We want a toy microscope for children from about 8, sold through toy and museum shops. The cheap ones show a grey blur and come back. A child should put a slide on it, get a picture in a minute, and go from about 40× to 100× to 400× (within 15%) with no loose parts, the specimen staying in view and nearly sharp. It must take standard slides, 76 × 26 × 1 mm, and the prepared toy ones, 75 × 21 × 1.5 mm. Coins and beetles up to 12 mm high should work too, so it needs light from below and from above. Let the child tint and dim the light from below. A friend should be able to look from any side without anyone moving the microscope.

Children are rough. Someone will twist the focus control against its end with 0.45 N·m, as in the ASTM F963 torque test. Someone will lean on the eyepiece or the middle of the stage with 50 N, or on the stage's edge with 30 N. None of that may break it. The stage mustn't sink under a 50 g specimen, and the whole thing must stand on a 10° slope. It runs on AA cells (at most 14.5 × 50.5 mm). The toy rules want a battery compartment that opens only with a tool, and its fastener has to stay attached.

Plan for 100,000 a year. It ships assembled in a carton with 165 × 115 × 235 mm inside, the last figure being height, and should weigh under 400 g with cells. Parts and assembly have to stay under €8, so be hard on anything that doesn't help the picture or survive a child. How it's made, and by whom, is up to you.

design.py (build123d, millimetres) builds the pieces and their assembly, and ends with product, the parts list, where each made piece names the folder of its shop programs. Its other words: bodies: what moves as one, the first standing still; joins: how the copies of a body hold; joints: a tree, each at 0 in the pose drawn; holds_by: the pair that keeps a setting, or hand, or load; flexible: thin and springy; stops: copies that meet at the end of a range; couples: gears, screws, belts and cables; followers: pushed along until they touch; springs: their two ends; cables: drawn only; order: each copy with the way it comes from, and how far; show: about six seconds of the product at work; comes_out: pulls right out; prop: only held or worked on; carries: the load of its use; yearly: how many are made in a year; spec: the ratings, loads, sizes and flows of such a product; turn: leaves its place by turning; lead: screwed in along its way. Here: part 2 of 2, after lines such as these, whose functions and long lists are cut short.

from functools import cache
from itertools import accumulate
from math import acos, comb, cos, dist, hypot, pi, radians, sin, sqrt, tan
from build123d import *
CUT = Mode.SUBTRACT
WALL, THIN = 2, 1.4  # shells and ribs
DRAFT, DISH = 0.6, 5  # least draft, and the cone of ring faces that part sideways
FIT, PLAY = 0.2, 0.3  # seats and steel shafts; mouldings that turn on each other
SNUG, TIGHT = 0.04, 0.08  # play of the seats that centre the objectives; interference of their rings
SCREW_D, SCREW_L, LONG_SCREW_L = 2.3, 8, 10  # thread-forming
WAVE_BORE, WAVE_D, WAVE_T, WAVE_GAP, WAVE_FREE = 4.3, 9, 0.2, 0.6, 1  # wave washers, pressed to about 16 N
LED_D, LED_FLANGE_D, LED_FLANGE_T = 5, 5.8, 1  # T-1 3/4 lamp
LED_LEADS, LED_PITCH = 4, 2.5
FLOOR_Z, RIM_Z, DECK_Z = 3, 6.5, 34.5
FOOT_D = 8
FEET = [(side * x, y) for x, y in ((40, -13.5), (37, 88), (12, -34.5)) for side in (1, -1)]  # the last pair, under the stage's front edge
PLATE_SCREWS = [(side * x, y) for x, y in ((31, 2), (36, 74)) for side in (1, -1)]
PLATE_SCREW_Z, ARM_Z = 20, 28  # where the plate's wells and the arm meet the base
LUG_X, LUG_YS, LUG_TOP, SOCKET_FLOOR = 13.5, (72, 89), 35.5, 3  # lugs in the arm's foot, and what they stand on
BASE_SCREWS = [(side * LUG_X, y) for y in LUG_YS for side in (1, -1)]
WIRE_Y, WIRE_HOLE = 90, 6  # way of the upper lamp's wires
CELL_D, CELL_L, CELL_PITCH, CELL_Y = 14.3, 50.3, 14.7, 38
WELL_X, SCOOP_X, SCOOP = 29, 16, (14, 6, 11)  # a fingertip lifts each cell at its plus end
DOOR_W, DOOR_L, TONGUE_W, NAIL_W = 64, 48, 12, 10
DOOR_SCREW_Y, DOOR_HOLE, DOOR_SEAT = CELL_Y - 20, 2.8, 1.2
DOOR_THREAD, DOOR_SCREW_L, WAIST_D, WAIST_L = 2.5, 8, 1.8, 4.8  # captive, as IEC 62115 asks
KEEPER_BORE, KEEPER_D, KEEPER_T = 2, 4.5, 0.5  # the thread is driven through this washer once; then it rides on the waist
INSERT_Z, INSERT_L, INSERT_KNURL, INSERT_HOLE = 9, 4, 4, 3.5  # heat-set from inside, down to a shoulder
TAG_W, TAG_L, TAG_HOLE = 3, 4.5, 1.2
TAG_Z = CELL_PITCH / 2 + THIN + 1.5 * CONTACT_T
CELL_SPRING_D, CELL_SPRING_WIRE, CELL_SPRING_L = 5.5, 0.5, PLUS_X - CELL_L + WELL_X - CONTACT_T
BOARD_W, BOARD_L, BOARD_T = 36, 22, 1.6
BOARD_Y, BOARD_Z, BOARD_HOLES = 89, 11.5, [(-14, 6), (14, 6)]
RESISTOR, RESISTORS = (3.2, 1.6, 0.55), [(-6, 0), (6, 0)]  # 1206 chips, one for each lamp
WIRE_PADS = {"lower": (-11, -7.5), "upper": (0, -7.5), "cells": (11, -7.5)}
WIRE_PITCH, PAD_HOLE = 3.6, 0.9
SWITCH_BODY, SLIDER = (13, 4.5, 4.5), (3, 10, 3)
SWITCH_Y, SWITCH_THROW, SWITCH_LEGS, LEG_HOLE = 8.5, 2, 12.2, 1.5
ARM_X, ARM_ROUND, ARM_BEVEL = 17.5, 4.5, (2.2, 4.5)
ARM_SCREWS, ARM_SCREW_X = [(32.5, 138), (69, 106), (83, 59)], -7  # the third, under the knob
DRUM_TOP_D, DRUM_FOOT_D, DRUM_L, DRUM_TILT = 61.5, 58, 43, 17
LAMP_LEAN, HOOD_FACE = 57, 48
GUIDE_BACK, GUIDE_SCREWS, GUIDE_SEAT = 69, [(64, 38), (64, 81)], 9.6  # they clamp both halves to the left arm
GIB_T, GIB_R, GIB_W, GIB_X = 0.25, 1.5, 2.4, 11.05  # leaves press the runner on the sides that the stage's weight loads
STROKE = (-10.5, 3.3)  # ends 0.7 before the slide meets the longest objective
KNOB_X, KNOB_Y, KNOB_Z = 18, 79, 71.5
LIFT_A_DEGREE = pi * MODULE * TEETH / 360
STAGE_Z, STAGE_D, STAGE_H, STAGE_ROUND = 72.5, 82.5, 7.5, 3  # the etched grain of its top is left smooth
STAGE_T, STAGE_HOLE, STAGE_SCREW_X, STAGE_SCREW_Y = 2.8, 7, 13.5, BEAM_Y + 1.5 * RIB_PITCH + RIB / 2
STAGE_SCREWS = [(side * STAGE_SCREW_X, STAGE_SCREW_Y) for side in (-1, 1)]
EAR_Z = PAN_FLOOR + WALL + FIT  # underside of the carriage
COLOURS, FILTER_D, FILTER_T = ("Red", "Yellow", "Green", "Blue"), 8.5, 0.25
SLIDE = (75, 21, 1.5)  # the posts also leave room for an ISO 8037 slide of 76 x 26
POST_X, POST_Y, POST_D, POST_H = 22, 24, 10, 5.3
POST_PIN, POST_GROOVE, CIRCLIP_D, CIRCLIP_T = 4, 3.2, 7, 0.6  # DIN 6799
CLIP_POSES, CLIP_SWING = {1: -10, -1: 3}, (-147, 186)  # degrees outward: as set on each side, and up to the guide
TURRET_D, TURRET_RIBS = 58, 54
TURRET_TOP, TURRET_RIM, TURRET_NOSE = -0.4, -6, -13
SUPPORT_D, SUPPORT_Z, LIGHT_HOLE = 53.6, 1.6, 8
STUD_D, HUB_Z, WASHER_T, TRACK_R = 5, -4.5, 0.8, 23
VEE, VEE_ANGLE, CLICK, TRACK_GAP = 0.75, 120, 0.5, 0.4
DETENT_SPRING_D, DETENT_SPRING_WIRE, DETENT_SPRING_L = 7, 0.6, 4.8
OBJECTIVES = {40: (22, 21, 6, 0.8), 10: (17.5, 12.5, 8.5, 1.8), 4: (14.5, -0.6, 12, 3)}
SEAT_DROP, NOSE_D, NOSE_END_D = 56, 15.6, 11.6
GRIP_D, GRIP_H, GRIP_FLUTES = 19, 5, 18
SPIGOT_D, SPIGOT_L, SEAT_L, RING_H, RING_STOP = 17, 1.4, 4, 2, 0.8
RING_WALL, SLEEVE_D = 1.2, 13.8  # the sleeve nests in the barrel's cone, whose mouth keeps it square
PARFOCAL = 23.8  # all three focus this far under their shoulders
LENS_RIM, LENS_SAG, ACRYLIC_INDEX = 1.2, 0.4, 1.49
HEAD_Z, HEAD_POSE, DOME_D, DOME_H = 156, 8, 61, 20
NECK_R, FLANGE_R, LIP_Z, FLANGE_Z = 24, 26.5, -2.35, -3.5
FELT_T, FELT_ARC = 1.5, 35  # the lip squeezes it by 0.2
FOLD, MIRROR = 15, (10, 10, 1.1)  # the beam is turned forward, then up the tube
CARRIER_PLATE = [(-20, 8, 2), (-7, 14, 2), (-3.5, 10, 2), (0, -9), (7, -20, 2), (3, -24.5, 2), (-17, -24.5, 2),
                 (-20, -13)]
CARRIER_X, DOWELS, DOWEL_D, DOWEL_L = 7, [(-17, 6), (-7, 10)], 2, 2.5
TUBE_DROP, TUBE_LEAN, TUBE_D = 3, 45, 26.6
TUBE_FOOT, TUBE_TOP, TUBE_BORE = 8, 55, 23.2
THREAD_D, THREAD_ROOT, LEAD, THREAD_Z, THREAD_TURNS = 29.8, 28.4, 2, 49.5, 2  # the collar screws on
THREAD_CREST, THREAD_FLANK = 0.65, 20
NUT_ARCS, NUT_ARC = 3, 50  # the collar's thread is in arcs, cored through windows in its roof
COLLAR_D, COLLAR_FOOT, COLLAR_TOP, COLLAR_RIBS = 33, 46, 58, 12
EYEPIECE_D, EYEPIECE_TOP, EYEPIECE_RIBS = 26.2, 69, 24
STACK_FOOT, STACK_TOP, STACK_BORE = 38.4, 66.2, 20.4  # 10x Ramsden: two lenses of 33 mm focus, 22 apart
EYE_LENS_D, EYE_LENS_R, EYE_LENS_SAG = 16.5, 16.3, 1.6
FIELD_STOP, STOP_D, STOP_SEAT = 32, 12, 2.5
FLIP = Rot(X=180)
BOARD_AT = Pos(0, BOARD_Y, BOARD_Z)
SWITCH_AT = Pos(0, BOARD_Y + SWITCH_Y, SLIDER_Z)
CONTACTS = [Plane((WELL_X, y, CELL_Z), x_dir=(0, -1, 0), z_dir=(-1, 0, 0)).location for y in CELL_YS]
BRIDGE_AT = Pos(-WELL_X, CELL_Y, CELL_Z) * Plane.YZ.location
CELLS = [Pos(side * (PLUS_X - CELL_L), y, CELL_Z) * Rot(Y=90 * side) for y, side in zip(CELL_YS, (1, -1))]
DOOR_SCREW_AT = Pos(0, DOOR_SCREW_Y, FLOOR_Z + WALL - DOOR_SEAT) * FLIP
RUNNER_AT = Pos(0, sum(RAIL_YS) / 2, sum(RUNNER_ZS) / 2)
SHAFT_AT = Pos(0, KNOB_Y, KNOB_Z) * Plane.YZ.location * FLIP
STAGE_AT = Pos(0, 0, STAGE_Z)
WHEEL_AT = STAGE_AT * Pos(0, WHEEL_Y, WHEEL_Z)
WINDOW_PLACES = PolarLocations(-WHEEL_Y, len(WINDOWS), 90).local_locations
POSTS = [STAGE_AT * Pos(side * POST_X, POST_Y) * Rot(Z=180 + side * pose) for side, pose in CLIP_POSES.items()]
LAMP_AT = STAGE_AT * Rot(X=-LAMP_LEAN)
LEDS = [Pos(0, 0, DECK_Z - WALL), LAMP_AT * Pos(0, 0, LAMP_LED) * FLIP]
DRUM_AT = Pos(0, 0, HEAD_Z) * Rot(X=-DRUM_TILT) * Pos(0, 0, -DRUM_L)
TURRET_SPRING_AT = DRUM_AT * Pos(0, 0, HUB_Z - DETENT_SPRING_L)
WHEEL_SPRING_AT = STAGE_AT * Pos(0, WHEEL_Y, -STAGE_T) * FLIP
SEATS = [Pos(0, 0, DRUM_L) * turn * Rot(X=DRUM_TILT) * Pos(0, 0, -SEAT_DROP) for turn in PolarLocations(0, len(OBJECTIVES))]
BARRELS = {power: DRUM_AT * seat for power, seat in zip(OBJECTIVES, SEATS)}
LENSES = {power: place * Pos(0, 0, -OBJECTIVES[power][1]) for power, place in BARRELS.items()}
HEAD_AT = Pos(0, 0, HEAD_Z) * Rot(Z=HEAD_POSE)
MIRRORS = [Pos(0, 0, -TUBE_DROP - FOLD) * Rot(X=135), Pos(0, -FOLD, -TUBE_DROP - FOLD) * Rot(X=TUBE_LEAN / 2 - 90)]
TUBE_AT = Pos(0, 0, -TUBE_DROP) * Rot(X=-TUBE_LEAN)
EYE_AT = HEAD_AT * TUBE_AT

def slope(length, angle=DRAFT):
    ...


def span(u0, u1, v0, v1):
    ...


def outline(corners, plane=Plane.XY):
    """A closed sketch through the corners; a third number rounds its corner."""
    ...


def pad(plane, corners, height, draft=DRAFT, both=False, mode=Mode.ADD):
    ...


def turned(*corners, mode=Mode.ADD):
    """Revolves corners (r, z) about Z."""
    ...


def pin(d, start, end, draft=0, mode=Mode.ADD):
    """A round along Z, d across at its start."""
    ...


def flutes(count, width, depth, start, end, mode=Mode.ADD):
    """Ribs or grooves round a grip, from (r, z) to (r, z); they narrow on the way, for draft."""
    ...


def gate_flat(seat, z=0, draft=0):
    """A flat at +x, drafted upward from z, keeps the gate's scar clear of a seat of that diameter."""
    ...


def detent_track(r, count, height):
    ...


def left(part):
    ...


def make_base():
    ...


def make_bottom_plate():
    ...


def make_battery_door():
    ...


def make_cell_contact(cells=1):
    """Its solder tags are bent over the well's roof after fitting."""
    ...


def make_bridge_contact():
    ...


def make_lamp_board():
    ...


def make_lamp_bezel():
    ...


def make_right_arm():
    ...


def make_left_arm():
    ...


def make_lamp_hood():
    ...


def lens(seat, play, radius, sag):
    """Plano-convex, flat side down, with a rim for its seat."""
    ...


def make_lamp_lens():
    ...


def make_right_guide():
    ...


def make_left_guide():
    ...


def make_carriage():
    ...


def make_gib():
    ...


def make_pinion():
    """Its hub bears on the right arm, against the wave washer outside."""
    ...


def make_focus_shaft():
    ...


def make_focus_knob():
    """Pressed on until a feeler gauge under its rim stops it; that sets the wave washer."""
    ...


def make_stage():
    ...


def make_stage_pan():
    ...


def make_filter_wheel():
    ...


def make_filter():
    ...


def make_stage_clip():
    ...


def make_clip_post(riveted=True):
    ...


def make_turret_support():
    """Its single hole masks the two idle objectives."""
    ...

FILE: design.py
def make_turret():
    r, hub, well, track = TURRET_D / 2, STUD_D / 2 + WALL, 5.4, SUPPORT_Z - TRACK_GAP
    with BuildPart() as turret:
        turned((0, HUB_Z), (well, HUB_Z), (well + 0.1, TURRET_NOSE), (r - 1.5, TURRET_RIM), (r - 0.1, TURRET_RIM), (r, TURRET_TOP),
               (r - WALL, TURRET_TOP), (r - WALL - 0.1, TURRET_RIM + WALL), (well + 2.5, TURRET_NOSE + 2.8),
               (well + 2.3, HUB_Z + WALL), (hub + 0.1, HUB_Z + WALL), (hub, track), (0, track))
        pin(STUD_D + PLAY, HUB_Z, SUPPORT_Z, -DRAFT, CUT)
        flutes(TURRET_RIBS, 1.5, 0.6, (r, TURRET_TOP), (r - 0.1, TURRET_RIM + 0.2))
        with Locations((0, 0, track)):
            detent_track(TRACK_R, len(SEATS), track - TURRET_RIM)
        with Locations(*SEATS):  # cones wider than their lean, so that they need no angled cores
            pin(GRIP_D, 0, 2.2, -DRUM_TILT - 7)
            pin(GRIP_D, THIN, SEAT_L + THIN, DRUM_TILT + 2)
            pin(SPIGOT_D, 0, SEAT_L, DRUM_TILT + 2, CUT)
        with Locations(*[(seat * Pos(0, 0, SEAT_L)).position for seat in SEATS]):
            pin(LIGHT_HOLE, -WALL, 2 * WALL, -1, CUT)
    return turret.part


def make_objective_barrel(power):
    """A short cone centres the lens; the aperture ring is pressed into the bore above it."""
    length, seat, lens_d, aperture = OBJECTIVES[power]
    r, spigot, ledge_r = GRIP_D / 2, (SPIGOT_D - SNUG) / 2, min(lens_d / 2 - 0.7, 2 * aperture)
    bore, stack = (lens_d + FIT) / 2, LENS_RIM + RING_H - seat
    top = max(SPIGOT_L, stack)
    mouth = spigot - slope(top, DRUM_TILT + 2)
    with BuildPart() as barrel:
        turned((mouth, top), (spigot, 0), (r, 0), (r - 0.2, -GRIP_H), (NOSE_D / 2, -GRIP_H - 1.2), (NOSE_END_D / 2, -length, 1),
               (ledge_r - slope(length - seat, 4), -length), (ledge_r, -seat), (lens_d / 2, -seat), (bore, LENS_RIM - seat),
               (bore, stack - PLAY), (min(mouth - 1, spigot - 1.8), top))
        flutes(GRIP_FLUTES, 1.3, 0.45, (r - 0.2, -GRIP_H - 0.6), (r, -0.4), CUT)
    return barrel.part


def make_objective_lens(power):
    """Equiconvex; it images the common object plane on the eyepiece's field stop."""
    _, seat, lens_d, _ = OBJECTIVES[power]
    stop = SEAT_DROP - TUBE_DROP + FOLD * sqrt(2) + FIELD_STOP
    near, far = 1 / (PARFOCAL - seat - LENS_SAG), 1 / (stop + seat - LENS_RIM - LENS_SAG)
    inside = (LENS_RIM + 2 * LENS_SAG) / ACRYLIC_INDEX
    face_power = (near + far) / 2 + (1 - hypot(1, inside * (near - far) / 2)) / inside
    with BuildPart() as glass:
        add(lens(lens_d, SNUG, (ACRYLIC_INDEX - 1) / face_power, LENS_SAG))
        mirror(about=Plane.XY.offset(LENS_RIM / 2))
    return glass.part


def sleeve_top(power):
    return SEAT_L - PLAY + OBJECTIVES[power][1] - LENS_RIM


def make_aperture_ring(power):
    """It ends just under the roof of the turret's socket, which shuts ring and lens in."""
    *_, lens_d, aperture = OBJECTIVES[power]
    r, top = (lens_d + FIT + TIGHT) / 2, sleeve_top(power)
    sleeve = [(SLEEVE_D / 2, top), (SLEEVE_D / 2 - RING_WALL, top), (r - RING_WALL, RING_H)] if top > RING_H else []
    with BuildPart() as ring:
        turned((r - RING_WALL, 0), (r - 0.2, 0), (r, 0.3), (r, RING_H), *sleeve, (aperture / 2 + 0.6, RING_H),
               (aperture / 2, RING_STOP), (r - RING_WALL - 0.1, RING_STOP))
    return ring.part


# Head
def dome_body(inset):
    radius = ((DOME_D / 2) ** 2 + DOME_H**2) / (2 * DOME_H)
    centre, neck, foot, cone = DOME_H - radius, NECK_R - inset, FLANGE_Z - WALL, slope(FLANGE_R - NECK_R, DISH)
    rim = sqrt((radius - inset) ** 2 - (inset - centre) ** 2)
    flange = [(neck, FLANGE_Z + cone), (FLANGE_R, FLANGE_Z), (FLANGE_R, foot), (0, foot)]
    with BuildPart() as body:
        with BuildSketch(Plane.YZ):
            with BuildLine():
                end = [(neck, foot - 1), (0, foot - 1)] if inset else flange
                under = Polyline((rim, inset), (neck, inset - slope(rim - neck, DISH)), *end, (0, DOME_H - inset))
                RadiusArc(under @ 1, under @ 0, radius - inset)
            make_face()
        revolve(axis=-Axis.Z, revolution_arc=180)
    return body.part


def make_right_dome():
    wall = TUBE_FOOT + THIN
    with BuildPart() as room:
        add(dome_body(WALL))
        bulkhead = span(-DOME_D, DOME_D, wall + FIT, wall + WALL - FIT)
        pad(Plane(TUBE_AT * Plane.YZ.location), bulkhead, DOME_D / 2, -DRAFT, mode=CUT)
        with Locations(Plane.YZ), Locations(*DOWELS):
            pin(DOWEL_D + 2.2, CARRIER_X, DOME_D / 2, -1, CUT)
            pin(DOWEL_D, CARRIER_X, CARRIER_X + 10, 1)
    with BuildPart() as dome:
        add(dome_body(0))
        add(room.part, mode=CUT)
        with Locations(TUBE_AT * Rot(Z=180)):
            pin(TUBE_D + FIT, TUBE_FOOT, TUBE_TOP, mode=CUT)
        split(bisect_by=Plane.XY.offset(FLANGE_Z - WALL).rotated((0, -1, 0)))
    return dome.part


def make_left_dome():
    return left(make_right_dome())


def make_friction_pad():
    with BuildPart() as felt:
        section = outline(span(NECK_R + FIT, FLANGE_R, 0, FELT_T), Plane.XZ.rotated((0, 0, -FELT_ARC / 2)))
        revolve(section, Axis.Z, FELT_ARC)
    return felt.part


def make_mirror_carrier():
    size, _, glass = MIRROR
    length = CARRIER_X + size / 2 - 0.5
    with BuildPart() as carrier:
        pad(Plane.YZ.offset(-CARRIER_X), CARRIER_PLATE, 1.6, 2)
        for place in MIRRORS:
            across = Plane(place * Plane.YZ.offset(0.5 - CARRIER_X).location)
            pad(across, span(0.5 - size / 2, size / 2 - 0.5, -glass - 1.8, -glass - 0.2), length, 1)
            for y in (-size / 3, size / 3):  # two rails without draft keep the mirror square
                pad(across, span(y - 0.5, y + 0.5, -glass - 1, -glass), length, 0)
        with Locations(Plane.YZ), Locations(*DOWELS):
            pin(DOWEL_D + 1.6, -CARRIER_X, CARRIER_X - PLAY, 1)
            pin(DOWEL_D - FIT - slope(DOWEL_L, 1), -CARRIER_X - DOWEL_L, CARRIER_X + DOWEL_L)
    return carrier.part


def thread(root, crest, degrees):
    """An arc of right-hand thread between two radii; it starts on +X at z = 0."""
    half, sunk = THREAD_CREST / 2, root + (root - crest) / 2
    foot = half + slope(sunk - crest, THREAD_FLANK)
    section = outline([(crest, -half), (crest, half), (sunk, foot), (sunk, -foot)], Plane.XZ)
    return sweep(section, Helix(LEAD, LEAD * degrees / 360, root, mode=Mode.PRIVATE), is_frenet=True, mode=Mode.PRIVATE)

def make_eye_tube():
    r, root, crest, wall = TUBE_D / 2, THREAD_ROOT / 2, THREAD_D / 2, TUBE_FOOT + THIN
    turn = thread(root, crest, 360)
    with BuildPart() as tube:
        pin(TUBE_D, TUBE_FOOT, TUBE_TOP)
        for z in (TUBE_FOOT, wall + WALL):  # flanges each side of the dome's bulkhead
            turned((r - 1, z), (r, z), (crest, z + 0.2), (crest, z + THIN - 0.2), (r, z + THIN), (r - 1, z + THIN))
        turned((r, THREAD_Z - LEAD), (root, THREAD_Z - LEAD / 2), (root, TUBE_TOP, 0.3), (r, TUBE_TOP))
        with Locations(*[Pos(0, 0, THREAD_Z + k * LEAD) * Rot(Z=90) for k in range(THREAD_TURNS)]):
            add(turn)
        pin(TUBE_BORE, TUBE_TOP, wall, DRAFT, CUT)
        pin(STOP_D, TUBE_FOOT, wall, mode=CUT)
    return tube.part

def nut_arcs():
    """Where each arc of the collar's thread starts: close under the tube's thread."""
    under = THREAD_CREST + slope((THREAD_D - THREAD_ROOT - PLAY) / 2, THREAD_FLANK) + 0.01
    return [Pos(0, 0, THREAD_Z - under + LEAD * k / NUT_ARCS) * Rot(Z=90 + 360 * k / NUT_ARCS) for k in range(1, NUT_ARCS + 1)]


def collar_windows():
    foot, bore = LEAD * NUT_ARC / 720, (THREAD_D + PLAY) / 2 + 0.1
    with BuildPart() as windows:
        for place in nut_arcs():
            top = COLLAR_TOP - place.position.Z
            section = [(EYEPIECE_D / 2, foot), (bore, foot), (bore + slope(top), top), (EYEPIECE_D / 2, top)]
            add(place * revolve(outline(section, Plane.XZ), Axis.Z, NUT_ARC, mode=Mode.PRIVATE))
    return windows.part


def make_collar():
    """A screw ring; its roof clamps the eyepiece's flange on the tube."""
    r, bore, mouth, roof = COLLAR_D / 2, (THREAD_D + PLAY) / 2, EYEPIECE_D / 2 + 0.5, TUBE_TOP + THIN
    arc = thread(bore, (THREAD_ROOT + PLAY) / 2, NUT_ARC)
    with BuildPart() as collar:
        turned((r, COLLAR_FOOT), (r - 0.2, COLLAR_TOP, 0.4), (mouth, COLLAR_TOP), (mouth, roof), (bore, roof),
               (bore + slope(roof - COLLAR_FOOT), COLLAR_FOOT))
        flutes(COLLAR_RIBS, 3.4, 0.6, (r, COLLAR_FOOT), (r - 0.2, COLLAR_TOP - 2))
        add(collar_windows(), mode=CUT)
        with Locations(*nut_arcs()):
            add(arc)
    return collar.part


def make_eyepiece():
    r, shank, bore, foot = EYEPIECE_D / 2, (TUBE_BORE - PLAY) / 2, STACK_BORE / 2, STACK_FOOT - STOP_SEAT
    flange, seat, cup = THREAD_ROOT / 2, EYE_LENS_D / 2, STACK_TOP + 1.1
    with BuildPart() as barrel:  # a cone leads the upper lens into its seat
        turned((bore, foot), (shank - slope(TUBE_TOP - foot), foot), (shank, TUBE_TOP), (flange, TUBE_TOP),
               (flange, TUBE_TOP + THIN), (r, TUBE_TOP + THIN), (r - 0.2, EYEPIECE_TOP, 0.5), (r - 1.5, EYEPIECE_TOP),
               (r - 1.7, cup), (STOP_D / 2, cup), (STOP_D / 2, STACK_TOP), (seat, STACK_TOP), (seat, STACK_TOP - 0.8),
               (bore - slope(STACK_TOP - STACK_FOOT, 1), STACK_TOP - 2.4), (bore, STACK_FOOT))
        flutes(EYEPIECE_RIBS, 1.6, 0.4, (r, TUBE_TOP + THIN), (r - 0.2, EYEPIECE_TOP - 0.6))
    return barrel.part


def make_eye_lens():
    return lens(EYE_LENS_D, FIT, EYE_LENS_R, EYE_LENS_SAG)


def make_lens_spacer():
    r, clear, top = (STACK_BORE - FIT) / 2, EYE_LENS_D - 1.4, STACK_TOP - LENS_RIM
    with BuildPart() as spacer:
        turned((0, STACK_FOOT), (r, STACK_FOOT), (r - slope(top - STACK_FOOT, 1), top - 1.7),
               ((EYE_LENS_D - FIT) / 2, top), (0, top))
        pin(clear, STACK_FOOT, top, 1, CUT)
        pin(EYE_LENS_D, STACK_FOOT, STACK_FOOT + LENS_RIM, mode=CUT)
        gate_flat(STACK_BORE, STACK_FOOT, 1)
    return spacer.part


def make_field_stop():
    r, clear = (STACK_BORE - FIT) / 2, EYE_LENS_D / 2 - 0.7
    with BuildPart() as stop:
        turned((STOP_D / 2, FIELD_STOP), (STOP_D / 2 + 0.5, FIELD_STOP - THIN), (r - 0.6, FIELD_STOP - THIN),
               (r, STACK_FOOT - STOP_SEAT), (r, STACK_FOOT - 0.5), (r - 0.3, STACK_FOOT),
               (clear, STACK_FOOT), (clear - 0.1, FIELD_STOP))
    return stop.part


def ring(bore, d, height):
    with BuildPart() as part:
        turned(*span(bore / 2, d / 2, 0, height))
    return part.part


def make_detent_spring():
    return ring(DETENT_SPRING_D - 2 * DETENT_SPRING_WIRE, DETENT_SPRING_D, DETENT_SPRING_L)  # a coil


def make_cell_spring():
    return ring(CELL_SPRING_D - 2 * CELL_SPRING_WIRE, CELL_SPRING_D, CELL_SPRING_L)  # a coil


# Bought parts
def make_screw(d=SCREW_D, length=SCREW_L, head=4.4, height=1.9, point=1.8):
    with BuildPart() as screw:
        turned((0, -length), (d / 2 - point / 2, -length), (d / 2, point - length), (d / 2, 0), (head / 2, 0),
               (head / 2, height, 0.8), (0, height))
        with Locations((0, 0, height)), PolarLocations(0, 2, angular_range=180):
            Box(d, 0.6, 2, mode=CUT)
    return screw.part


def make_door_screw():
    with BuildPart() as screw:
        add(make_screw(DOOR_THREAD, DOOR_SCREW_L, head=5, height=2.1, point=0.3))
        turned(*span(WAIST_D / 2, DOOR_THREAD, -WAIST_L, 0), mode=CUT)
    return screw.part


def make_insert():
    with BuildPart() as insert:  # its knurl, which melts 0.25 deep into the boss all round, is left off
        turned(*span(DOOR_THREAD / 2, INSERT_HOLE / 2, -INSERT_L, 0))
    return insert.part


def make_wave_washer():
    with BuildPart() as washer:  # its crest is drawn 0.1 into what it presses on
        with BuildSketch(Plane.YZ):
            with BuildLine():
                ThreePointArc((-WAVE_D / 2, WAVE_GAP - WAVE_T / 2), (0, WAVE_T / 2 - 0.1), (WAVE_D / 2, WAVE_GAP - WAVE_T / 2))
            trace(line_width=WAVE_T)
        extrude(amount=WAVE_D, both=True)
        turned(*span(WAVE_BORE / 2, (WAVE_D - FIT) / 2, -WAVE_T, WAVE_FREE), mode=Mode.INTERSECT)
    return washer.part


def make_circlip():
    with BuildPart() as circlip:
        add(ring(POST_GROOVE, CIRCLIP_D, CIRCLIP_T))
        pad(Plane.XY, span(0, CIRCLIP_D, 0.2 - POST_GROOVE / 2, POST_GROOVE / 2 - 0.2), CIRCLIP_T, 0, mode=CUT)
    return circlip.part


def make_led():
    with BuildPart() as led:
        pin(LED_FLANGE_D, 0, LED_FLANGE_T)
        turned((0, 0), (LED_D / 2, 0), (LED_D / 2, 8.6, 2.4), (0, 8.6))
        with Locations((0, 0, -LED_LEADS / 2)), GridLocations(LED_PITCH, 0, 2, 1):
            Box(0.5, 0.5, LED_LEADS)
    return led.part


def make_cell():
    with BuildPart() as cell:
        shoulder = CELL_L - 1.2
        turned((0, 0), (CELL_D / 2, 0, 0.5), (CELL_D / 2, shoulder, 0.5), (0, shoulder))
        pin(5.1, shoulder, CELL_L)
    return cell.part


def make_foot():
    with BuildPart() as foot:
        turned((0, 0), (FOOT_D / 2, 0), (FOOT_D / 2 - 0.6, -FLOOR_Z, 1), (0, -FLOOR_Z))
    return foot.part


def make_switch():
    with BuildPart() as switch:
        Box(*SWITCH_BODY)
        with Locations((0, SWITCH_BODY[1] / 2)):
            Box(SLIDER[0] + 2 * SWITCH_THROW, SWITCH_BODY[1], SLIDER[2] + FIT, mode=CUT)
        with Locations((0, 0, -SWITCH_BODY[2] / 2)), GridLocations(SWITCH_THROW, 0, 3, 1):
            pin(PAD_HOLE - FIT, 0, -BOARD_T - 1)
        with Locations((0, 0, -SWITCH_BODY[2] / 2)), GridLocations(SWITCH_LEGS, 0, 2, 1):
            Box(0.4, LEG_HOLE - PLAY, 2 * (BOARD_T + 1))
    return switch.part


if __name__ == "__main__":
    screw, knob, film, clip, post = make_screw(), make_focus_knob(), make_filter(), make_stage_clip(), make_clip_post()
    long_screw, eye_lens, wave_washer = make_screw(length=LONG_SCREW_L), make_eye_lens(), make_wave_washer()
    films = [WHEEL_AT * place * Pos(0, 0, THIN - FILTER_T) for place in WINDOW_PLACES[-len(COLOURS):]]
    assembly = Compound(children=[
        Location() * make_base(),  # Base-1
        Location() * make_bottom_plate(),  # Bottom plate-1
        Pos(0, CELL_Y, FLOOR_Z + WALL) * make_battery_door(),  # Battery door-1
        DOOR_SCREW_AT * make_door_screw(),  # Door screw-1
        Pos(0, DOOR_SCREW_Y, FLOOR_Z + WALL) * ring(KEEPER_BORE, KEEPER_D, KEEPER_T),  # Door washer-1
        Pos(0, DOOR_SCREW_Y, INSERT_Z + INSERT_L) * make_insert(),  # Door insert-1
        *[Pos(x, y, FLOOR_Z) * make_foot() for x, y in FEET],  # Foot
        *[Pos(x, y, PLATE_SCREW_Z - THIN) * FLIP * screw for x, y in PLATE_SCREWS],  # Plate screw
        *[place * make_cell_contact() for place in CONTACTS],  # Cell contact
        BRIDGE_AT * make_bridge_contact(),  # Bridge contact-1
        *[place * Pos(0, 0, -CELL_SPRING_L) * make_cell_spring() for place in CELLS],  # Cell spring
        *[place * make_cell() for place in CELLS],  # Cell
        BOARD_AT * make_lamp_board(),  # Lamp board-1
        *[BOARD_AT * Pos(x, y, BOARD_T + RESISTOR[2] / 2) * Box(*RESISTOR) for x, y in RESISTORS],  # Resistor
        *[BOARD_AT * Pos(x, y, BOARD_T) * screw for x, y in BOARD_HOLES],  # Board screw
        SWITCH_AT * make_switch(),  # Switch-1
        SWITCH_AT * Pos(0, SLIDER[1] / 2) * Box(*SLIDER),  # Switch slider-1
        Pos(0, 0, DECK_Z) * make_lamp_bezel(),  # Lamp bezel-1
        *[place * make_led() for place in LEDS],  # LED
        Location() * make_right_arm(),  # Right arm-1
        Location() * make_left_arm(),  # Left arm-1
        *[Pos(ARM_SCREW_X + THIN, y, z) * Rot(Y=90) * screw for y, z in ARM_SCREWS],  # Arm screw
        *[Pos(x, y, ARM_Z - SOCKET_FLOOR) * FLIP * long_screw for x, y in BASE_SCREWS],  # Base screw
        LAMP_AT * Pos(0, 0, HOOD_FACE) * make_lamp_hood(),  # Lamp hood-1
        LAMP_AT * Pos(0, 0, HOOD_FACE + 2 * LENS_RIM) * FLIP * make_lamp_lens(),  # Lamp lens-1
        Location() * make_right_guide(),  # Right guide-1
        Location() * make_left_guide(),  # Left guide-1
        Location() * make_carriage(),  # Carriage-1
        *[RUNNER_AT * Pos(x, -GIB_T / 2) * Rot(X=90) * Rot(Y=180) * make_gib() for x in (GIB_X, -GIB_X)],  # Gib
        *[Pos(ARM_SCREW_X + THIN, y, z) * Rot(Y=90) * long_screw for y, z in GUIDE_SCREWS],  # Guide screw
        SHAFT_AT * make_focus_shaft(),  # Focus shaft-1
        SHAFT_AT * make_pinion(),  # Pinion-1
        SHAFT_AT * Pos(0, 0, -ARM_X - WAVE_GAP) * wave_washer,  # Focus wave washer-1
        *[Pos(side * KNOB_X, KNOB_Y, KNOB_Z) * Rot(Y=side * 90) * knob for side in (1, -1)],  # Focus knob
        STAGE_AT * make_stage(),  # Stage-1
        STAGE_AT * make_stage_pan(),  # Stage pan-1
        *[STAGE_AT * Pos(x, y, EAR_Z - THIN) * FLIP * long_screw for x, y in STAGE_SCREWS],  # Stage screw
        WHEEL_AT * Pos(0, 0, -TRACK_GAP - THIN) * FLIP * long_screw,  # Stage screw-3
        WHEEL_AT * make_filter_wheel(),  # Filter wheel-1
        films[0] * film,  # Red filter-1
        films[1] * film,  # Yellow filter-1
        films[2] * film,  # Green filter-1
        films[3] * film,  # Blue filter-1
        *[place * post for place in POSTS],  # Clip post
        *[place * Pos(0, 0, POST_H) * clip for place in POSTS],  # Stage clip
        *[place * Pos(0, 0, -STAGE_T - WAVE_GAP) * wave_washer for place in POSTS],  # Clip wave washer
        *[place * Pos(0, 0, -STAGE_T - WAVE_GAP - CIRCLIP_T) * Rot(Z=-90) * make_circlip() for place in POSTS],  # Circlip
        STAGE_AT * Pos(0, 0, SLIDE[2] / 2) * Box(*SLIDE),  # Specimen slide-1
        *[place * make_detent_spring() for place in (TURRET_SPRING_AT, WHEEL_SPRING_AT)],  # Detent spring
        DRUM_AT * make_turret_support(),  # Turret support-1
        DRUM_AT * make_turret(),  # Turret-1
        TURRET_SPRING_AT * Pos(0, 0, -WASHER_T) * ring(2.7, 10, WASHER_T),  # Turret washer-1
        TURRET_SPRING_AT * Pos(0, 0, -WASHER_T) * FLIP * screw,  # Turret screw-1
        BARRELS[4] * make_objective_barrel(4),  # Barrel 4x-1
        BARRELS[10] * make_objective_barrel(10),  # Barrel 10x-1
        BARRELS[40] * make_objective_barrel(40),  # Barrel 40x-1
        LENSES[4] * make_objective_lens(4),  # Lens 4x-1
        LENSES[10] * make_objective_lens(10),  # Lens 10x-1
        LENSES[40] * make_objective_lens(40),  # Lens 40x-1
        LENSES[4] * Pos(0, 0, LENS_RIM) * make_aperture_ring(4),  # Aperture 4x-1
        LENSES[10] * Pos(0, 0, LENS_RIM) * make_aperture_ring(10),  # Aperture 10x-1
        LENSES[40] * Pos(0, 0, LENS_RIM) * make_aperture_ring(40),  # Aperture 40x-1
        HEAD_AT * make_right_dome(),  # Right dome-1
        HEAD_AT * make_left_dome(),  # Left dome-1
        *[HEAD_AT * Pos(0, 0, FLANGE_Z) * Rot(Z=turn) * make_friction_pad() for turn in (0, 180)],  # Friction pad
        HEAD_AT * make_mirror_carrier(),  # Mirror carrier-1
        *[HEAD_AT * place * Pos(0, 0, -MIRROR[2] / 2) * Box(*MIRROR) for place in MIRRORS],  # Mirror
        EYE_AT * make_eye_tube(),  # Eye tube-1
        EYE_AT * make_collar(),  # Collar-1
        EYE_AT * make_eyepiece(),  # Eyepiece-1
        EYE_AT * Pos(0, 0, STACK_TOP) * FLIP * eye_lens,  # Eye lens-1
        EYE_AT * Pos(0, 0, STACK_FOOT) * eye_lens,  # Eye lens-2
        EYE_AT * make_lens_spacer(),  # Lens spacer-1
        EYE_AT * make_field_stop(),  # Field stop-1
    ])


def copies(name, *numbers):
    return [f"{name}-{n}" for n in numbers]


def at(place, x=0, y=0, z=0):
    return list((place * Pos(x, y, z)).position)


def way(place, x=0, y=0, z=1):
    return list((place * Pos(x, y, z)).position - place.position)


def put(names, source, travel=30):
    return {"put": [names] if isinstance(names, str) else names, "from": source, "travel": travel}


def made(names, material, finish, **more):
    return {name: {"folder": name.lower().replace(" ", "_"), "material": material, "finish": finish, **more} for name in names}


def wire(pads, pole, *through):
    """From a pad of the lamp board; pole -1 is plus."""
    x, y = WIRE_PADS[pads]
    start = (at(BOARD_AT, x + pole * WIRE_PITCH / 2, y, BOARD_T), UP)
    return {"d": 1, "finish": "red plastic" if pole < 0 else "black plastic", "through": [["frame", *p] for p in (start, *through)]}


UP, DOWN, RIGHT, LEFT = [0, 0, 1], [0, 0, -1], [1, 0, 0], [-1, 0, 0]
FILTERS = [f"{colour} filter-1" for colour in COLOURS]
HANDS = {1: "right clip", 2: "left clip"}
CONTACT_NAMES = ["Cell contact-1", "Cell contact-2", "Bridge contact-1"]
WIRE_Z = ARM_Z - SOCKET_FLOOR - WALL

product = {
    "name": "Children's microscope",
    "yearly": 100000,
    "pieces": {
        **made(["Base", "Right arm", "Left arm"], "ABS", "#fbc62b plastic"),
        **made(["Bottom plate", "Battery door", "Lamp bezel", "Lamp hood", "Right guide", "Left guide", "Carriage", "Focus knob",
                "Stage", "Stage pan", "Filter wheel", "Turret support", "Turret", "Right dome", "Left dome", "Mirror carrier",
                "Eye tube", "Collar", "Eyepiece", "Lens spacer", "Field stop", *(f"Aperture {p}x" for p in OBJECTIVES)],
               "ABS", "black plastic"),
        **made([f"Barrel {p}x" for p in OBJECTIVES], "ABS", "#bcbcbe plastic"),
        **made(["Lamp lens", "Eye lens", *(f"Lens {p}x" for p in OBJECTIVES)], "acrylic", "clear"),
        **made(["Pinion"], "acetal (POM)", "white plastic"),
        **made(["Focus shaft"], "cold-heading steel C10C", "zinc steel"),
        **made(["Clip post"], "cold-heading steel C10C", "nickel", set=True),
        **made(["Stage clip"], "stainless spring steel 301", "polished stainless steel", flexible=True),
        **made(["Gib"], "stainless spring steel 301", "stainless steel", flexible=True),
        **made(["Cell contact", "Bridge contact"], "steel DC01", "nickel", set=True),
        **made(["Cell spring"], "spring steel", "nickel"),
        **made(["Detent spring"], "stainless steel 304", "stainless steel"),

        **made(["Friction pad"], "felt", "black felt"),
        **made(["Lamp board"], "FR4", "green plastic"),
        **{f"{c} filter": {"folder": "filter", "material": "PET", "finish": f"clear {c.lower()} plastic"} for c in COLOURS},
        **{f"{use} screw": {"bought": f"TAPPING {SCREW_D}x{SCREW_L}"} for use in ("Plate", "Board", "Arm", "Turret")},
        **{f"{use} screw": {"bought": f"TAPPING {SCREW_D}x{LONG_SCREW_L}"} for use in ("Base", "Stage", "Guide")},
        "Door screw": {"bought": f"captive pan head screw M{DOOR_THREAD} x {DOOR_SCREW_L}, waist {WAIST_D} x {WAIST_L}",
                       "material": "steel", "finish": "zinc steel",
                       "threads": [{"male": True, "d": DOOR_THREAD, "pitch": 0.45,
                                    "from": [0, 0, -WAIST_L], "to": [0, 0, -DOOR_SCREW_L]}]},
        "Door washer": {"bought": f"screw retaining washer {KEEPER_BORE} x {KEEPER_D} x {KEEPER_T}", "material": "PA6",
                        "finish": "white plastic", "flexible": True},
        "Door insert": {"bought": f"INSERT M{DOOR_THREAD}x{INSERT_L}"},
        **{f"{use} wave washer": {"bought": f"wave spring washer {WAVE_BORE} x {WAVE_D} x {WAVE_T}, {WAVE_FREE} high, 40 N/mm",
                                  "material": "spring steel", "finish": "blackened steel", "flexible": True}
           for use in ("Clip", "Focus")},

        "Turret washer": {"bought": "large washer 2.7 x 10 x 0.8", "material": "steel", "finish": "zinc steel"},
        "Circlip": {"bought": f"DIN6799 {POST_GROOVE}", "flexible": True},
        "Foot": {"bought": f"FOOT {FOOT_D}x{FLOOR_Z}"},
        "Cell": {"bought": "CELL AA"},
        "LED": {"bought": "LED 5", "finish": "clear"},
        "Resistor": {"bought": "chip resistor 1206 22 ohm", "finish": "black plastic", "grams": 0.01},
        **{name: {"bought": "right-angle slide switch on-off-on 30 V 0.3 A", "finish": finish, "grams": 0.5}
           for name, finish in (("Switch", "nickel"), ("Switch slider", "black plastic"))},
        "Mirror": {"bought": "front-surface mirror 10 x 10 x 1.1", "material": "glass", "finish": "chrome"},
        "Specimen slide": {"bought": "prepared specimen slide 75 x 21 x 1.5", "material": "PS", "finish": "clear", "prop": True},
    },
    "bodies": {
        "frame": ["Base-1"],
        "stage": ["Carriage-1", "Stage-1", "Stage pan-1", "Specimen slide-1", "Detent spring-2", *copies("Stage screw", 1, 2, 3),
                  *copies("Clip wave washer", 1, 2), *copies("Gib", 1, 2)],
        "knobs": ["Focus shaft-1", "Pinion-1", *copies("Focus knob", 1, 2)],
        "wheel": ["Filter wheel-1", *FILTERS],
        "turret": ["Turret-1", *(f"{name} {p}x-1" for name in ("Barrel", "Lens", "Aperture") for p in OBJECTIVES)],
        "head": ["Right dome-1", "Left dome-1", "Mirror carrier-1", "Eye tube-1", "Eyepiece-1", "Lens spacer-1", "Field stop-1",
                 *(f"{name}-{n}" for name in ("Friction pad", "Mirror", "Eye lens") for n in (1, 2))],
        "collar": ["Collar-1"],
        **{hand: [f"Stage clip-{n}", f"Clip post-{n}", f"Circlip-{n}"] for n, hand in HANDS.items()},
        "slider": ["Switch slider-1"],
    },
    "joins": [
        ["Lamp bezel-1", "Base-1", "glue"], ["LED-1", "Lamp bezel-1", "glue"], ["Switch-1", "Lamp board-1", "solder"],
        *[[resistor, "Lamp board-1", "solder"] for resistor in copies("Resistor", 1, 2)],
        ["Door insert-1", "Bottom plate-1", "press"],  # knurled, and melted in
        *[[contact, "Bottom plate-1", "stake"] for contact in CONTACT_NAMES],
        ["Cell spring-1", "Bridge contact-1", "solder"], ["Cell spring-2", "Cell contact-2", "solder"],
        *[[foot, "Bottom plate-1", "glue"] for foot in copies("Foot", 1, 2, 3, 4, 5, 6)],
        ["Left arm-1", "Right arm-1", "glue"],  # the drum's front seam, which no screw reaches
        ["Lamp hood-1", "Right arm-1", "glue"], ["Lamp hood-1", "Left arm-1", "glue"], ["Turret support-1", "Left arm-1", "glue"],
        *[[hub, "Focus shaft-1", "press"] for hub in ("Pinion-1", *copies("Focus knob", 1, 2))],
        *[[film, "Filter wheel-1", "glue"] for film in FILTERS],
        *[[f"Clip post-{n}", f"Stage clip-{n}", "stake"] for n in HANDS],
        ["Specimen slide-1", "Stage-1", "rests"],  # each clip also presses on it with about 1 N
        *[[f"Barrel {p}x-1", "Turret-1", "glue"] for p in OBJECTIVES],
        *[[f"Aperture {p}x-1", f"Barrel {p}x-1", "press"] for p in OBJECTIVES],
        *[[mirror, "Mirror carrier-1", "glue"] for mirror in copies("Mirror", 1, 2)],
        *[[name, "Left dome-1", "glue"] for name in ("Mirror carrier-1", "Eye tube-1", "Right dome-1", "Friction pad-2")],
        ["Friction pad-1", "Right dome-1", "glue"], ["Field stop-1", "Eyepiece-1", "glue"],
        ["Eyepiece-1", "Eye tube-1", "rests"],  # it drops in, and the collar is screwed down on its flange
    ],
    "joints": [
        {"name": "focus", "type": "hinge", "on": "frame", "moves": "knobs", "at": at(SHAFT_AT), "axis": LEFT,
         "range": [end / LIFT_A_DEGREE for end in STROKE], "holds_by": ["Focus wave washer-1", "Focus knob-1"]},
        {"name": "lift", "type": "slide", "on": "frame", "moves": "stage", "at": at(RUNNER_AT), "axis": UP, "range": STROKE,
         "holds_by": ["Gib-1", "Right guide-1"]},
        {"name": "turret", "type": "turn-slide", "on": "frame", "moves": "turret", "at": at(DRUM_AT), "axis": way(DRUM_AT),
         "range": {"slide": [-CLICK, 0]}, "holds_by": ["Turret support-1", "Turret-1"]},
        {"name": "filter", "type": "turn-slide", "on": "stage", "moves": "wheel", "at": at(WHEEL_AT), "axis": UP,
         "range": {"slide": [0, CLICK]}, "holds_by": ["Stage pan-1", "Filter wheel-1"]},
        {"name": "collar", "type": "screw", "on": "head", "moves": "collar", "at": at(EYE_AT), "axis": way(EYE_AT), "pitch": LEAD,
         "range": [0, 360 * THREAD_TURNS], "comes_out": True, "holds_by": ["Collar-1", "Eyepiece-1"]},
        {"name": "swivel", "type": "hinge", "on": "frame", "moves": "head", "at": at(HEAD_AT), "axis": UP,
         "holds_by": ["Friction pad-1", "Right arm-1"]},
        *[{"name": hand, "type": "hinge", "on": "stage", "moves": hand, "at": at(POSTS[n - 1]), "axis": UP,
           "range": sorted(side * (end - pose) for end in CLIP_SWING), "holds_by": [f"Clip wave washer-{n}", f"Circlip-{n}"]}
          for (n, hand), (side, pose) in zip(HANDS.items(), CLIP_POSES.items())],
        {"name": "switch", "type": "slide", "on": "frame", "moves": "slider", "at": at(SWITCH_AT), "axis": RIGHT,
         "range": [-SWITCH_THROW, SWITCH_THROW], "holds_by": ["Switch-1", "Switch slider-1"]},
    ],
    "stops": [*[{"joint": "lift", "at": end, "between": ["Carriage-1", "Right guide-1"]} for end in STROKE],
              *[{"joint": "switch", "at": side * SWITCH_THROW, "between": ["Switch slider-1", "Switch-1"]} for side in (-1, 1)]],
    "couples": [{"follows": "lift", "drive": "focus", "ratio": LIFT_A_DEGREE, "between": ["Carriage-1", "Pinion-1"]}],
    "followers": [{"joint": "turret.slide", "between": ["Turret-1", "Turret support-1"], "toward": 1},
                  {"joint": "filter.slide", "between": ["Filter wheel-1", "Stage pan-1"], "toward": -1}],
    "springs": [{"copy": f"Detent spring-{n}", "from": [seat, at(place)], "to": [body, at(place, z=DETENT_SPRING_L)]}
                for n, seat, body, place in ((1, "frame", "turret", TURRET_SPRING_AT), (2, "stage", "wheel", WHEEL_SPRING_AT))],
    "cables": [
        *[wire("cells", pole, [[WELL_X - 4 + 2 * pole, CELL_Y + 20, WIRE_Z]], (at(place, y=TAG_Z, z=TAG_W / 2 - TAG_L), DOWN))
          for pole, place in zip((-1, 1), CONTACTS)],
        *[wire("lower", pole, [[-6 + pole, CELL_Y + 20, WIRE_Z]], [[1.5 * pole, CELL_Y - 20, WIRE_Z]],
               (at(LEDS[0], pole * LED_PITCH / 2, z=-LED_LEADS), UP)) for pole in (-1, 1)],
        *[wire("upper", pole, ([pole, WIRE_Y, WIRE_Z], UP), ([pole, WIRE_Y, KNOB_Z], UP), [[pole, 84, 98]], [[pole, 69, 114]],
               (at(LEDS[1], pole * LED_PITCH / 2, z=-LED_LEADS), way(LEDS[1]))) for pole in (-1, 1)],
    ],
    "order": [
        *[{"group": f"{p}x", "steps": [
            {"put": [f"Barrel {p}x-1"]}, put(f"Lens {p}x-1", way(place)), put(f"Aperture {p}x-1", way(place))]}
          for p, place in BARRELS.items()],
        {"group": "nosepiece", "steps": [
            {"put": ["Turret-1"]}, *[put(f"@{p}x", way(place, z=-1)) for p, place in BARRELS.items()]]},
        {"group": "turret", "steps": [
            {"put": ["Turret support-1"]},
            *[put(name, way(DRUM_AT, z=-1)) for name in ("@nosepiece", "Detent spring-1", "Turret washer-1", "Turret screw-1")]]},
        {"group": "mirrors", "steps": [
            {"put": ["Mirror carrier-1"]}, put(copies("Mirror", 1, 2), way(HEAD_AT, *RIGHT))]},
        {"group": "head", "steps": [
            {"put": ["Left dome-1"]}, *[put(name, way(HEAD_AT, *RIGHT)) for name in ("@mirrors", "Eye tube-1", "Right dome-1")],
            put("Friction pad-1", way(HEAD_AT, *RIGHT)), put("Friction pad-2", way(HEAD_AT, *LEFT))]},
        {"group": "eyepiece", "steps": [
            {"put": ["Eyepiece-1"]},
            *[put(name, way(EYE_AT, z=-1), 40) for name in ("Eye lens-1", "Lens spacer-1", "Eye lens-2", "Field stop-1")]]},
        {"group": "wheel", "steps": [{"put": ["Filter wheel-1"]}, put(FILTERS, UP)]},
        *[{"group": hand, "steps": [{"put": [f"Stage clip-{n}"]}, put(f"Clip post-{n}", DOWN)]} for n, hand in HANDS.items()],
        {"group": "carriage", "steps": [{"put": ["Carriage-1"]}, put("Gib-1", RIGHT), put("Gib-2", LEFT)]},
        {"group": "stage", "steps": [
            {"put": ["Stage-1"]}, put("@right clip", UP), put("@left clip", UP), put(copies("Clip wave washer", 1, 2), DOWN),
            *[{"put": [f"Circlip-{n}"], "path": [way(POSTS[n - 1], 0, 8, 0), [0, 0, -20]]} for n in HANDS],
            put("Detent spring-2", DOWN), put("@wheel", DOWN), put("@carriage", DOWN, 40),
            put("Stage pan-1", DOWN), put(copies("Stage screw", 1, 2, 3), DOWN)]},
        {"group": "shaft", "steps": [{"put": ["Focus shaft-1"]}, put("Pinion-1", RIGHT, 50)]},
        {"group": "board", "steps": [
            {"put": ["Lamp board-1"]}, put(copies("Resistor", 1, 2), UP), put(["Switch-1", "Switch slider-1"], UP)]},
        {"group": "bridge", "steps": [{"put": ["Bridge contact-1"]}, put("Cell spring-1", RIGHT)]},
        {"group": "minus", "steps": [{"put": ["Cell contact-2"]}, put("Cell spring-2", LEFT)]},
        {"group": "base", "steps": [{"put": ["Base-1"]}, put("Lamp bezel-1", UP), put("LED-1", DOWN, 40)]},
        {"group": "hood", "steps": [{"put": ["Lamp hood-1"]}, put("Lamp lens-1", way(LAMP_AT))]},
        {"put": ["Left arm-1"]},
        *[put(name, RIGHT, 80) for name in (
            "Left guide-1", "@shaft", "@stage", "Right guide-1", copies("Guide screw", 1, 2), "LED-2", "@turret", "@head",
            "Right arm-1", copies("Arm screw", 1, 2, 3), "Focus wave washer-1", "Focus knob-1")],
        put("Focus knob-2", LEFT), {"put": ["@hood"], "path": [way(LAMP_AT, z=-8), [60, 0, 0]]},
        put("@base", DOWN), put(copies("Base screw", 1, 2, 3, 4), DOWN),
        {"group": "bottom", "steps": [  # all six wires are soldered to the board before it is screwed down
            {"put": ["Bottom plate-1"]}, put("Door insert-1", UP),
            *[put(name, DOWN) for name in ("Cell contact-1", "@minus", "@bridge")],
            put("@board", UP), put(copies("Board screw", 1, 2), UP)]},
        *[put(name, DOWN) for name in ("@bottom", copies("Plate screw", 1, 2, 3, 4), copies("Cell", 1, 2), "Door washer-1")],
        {"put": ["Battery door-1"], "turn": {"at": [0, CELL_Y + DOOR_L / 2, FLOOR_Z + WALL], "axis": RIGHT, "angle": 10},
         "path": [[0, -3, -0.5], [0, 0, -20]]},
        put("Door screw-1", DOWN), put(copies("Foot", 1, 2, 3, 4, 5, 6), DOWN), put("@eyepiece", way(EYE_AT), 40),
        {**put("Collar-1", way(EYE_AT)), "lead": LEAD, "at": at(EYE_AT)}, put("Specimen slide-1", [0, -1, 0], 60),
    ],
    "show": [
        {"move": {"switch": -SWITCH_THROW}, "seconds": 0.3}, {"light": True, "seconds": 0.3},
        {"move": {"focus": -150}, "seconds": 1.2}, {"move": {"turret.turn": 120}, "seconds": 1.2},
        {"move": {"filter.turn": 120}, "seconds": 0.8}, {"move": {"focus": 33}, "seconds": 1.2},
        {"move": {"swivel": -90}, "seconds": 1.2},
    ],
    "carries": [{"on": ["Stage-1"], "newtons": 0.5}],
    "spec": {"size": [103, 150, 211], "volts": 3, "watts": 0.032,
             "work": [{"drive": "focus", "by": "finger", "out": "lift", "travel": STROKE[1] - STROKE[0], "newtons": 0.5}],
             "loads": [{"joint": "focus", "newton_metres": 0.45},  # the torque test for toys, ASTM F963
                       {"on": "Stage-1", "newtons": 50, "way": DOWN, "at": at(STAGE_AT, STAGE_HOLE)},
                       {"on": "Stage-1", "newtons": 30, "way": DOWN, "at": at(STAGE_AT, STAGE_D / 2 - STAGE_ROUND)},
                       {"on": "Eye tube-1", "newtons": 50, "way": DOWN, "at": at(EYE_AT, z=TUBE_TOP)}]},
}
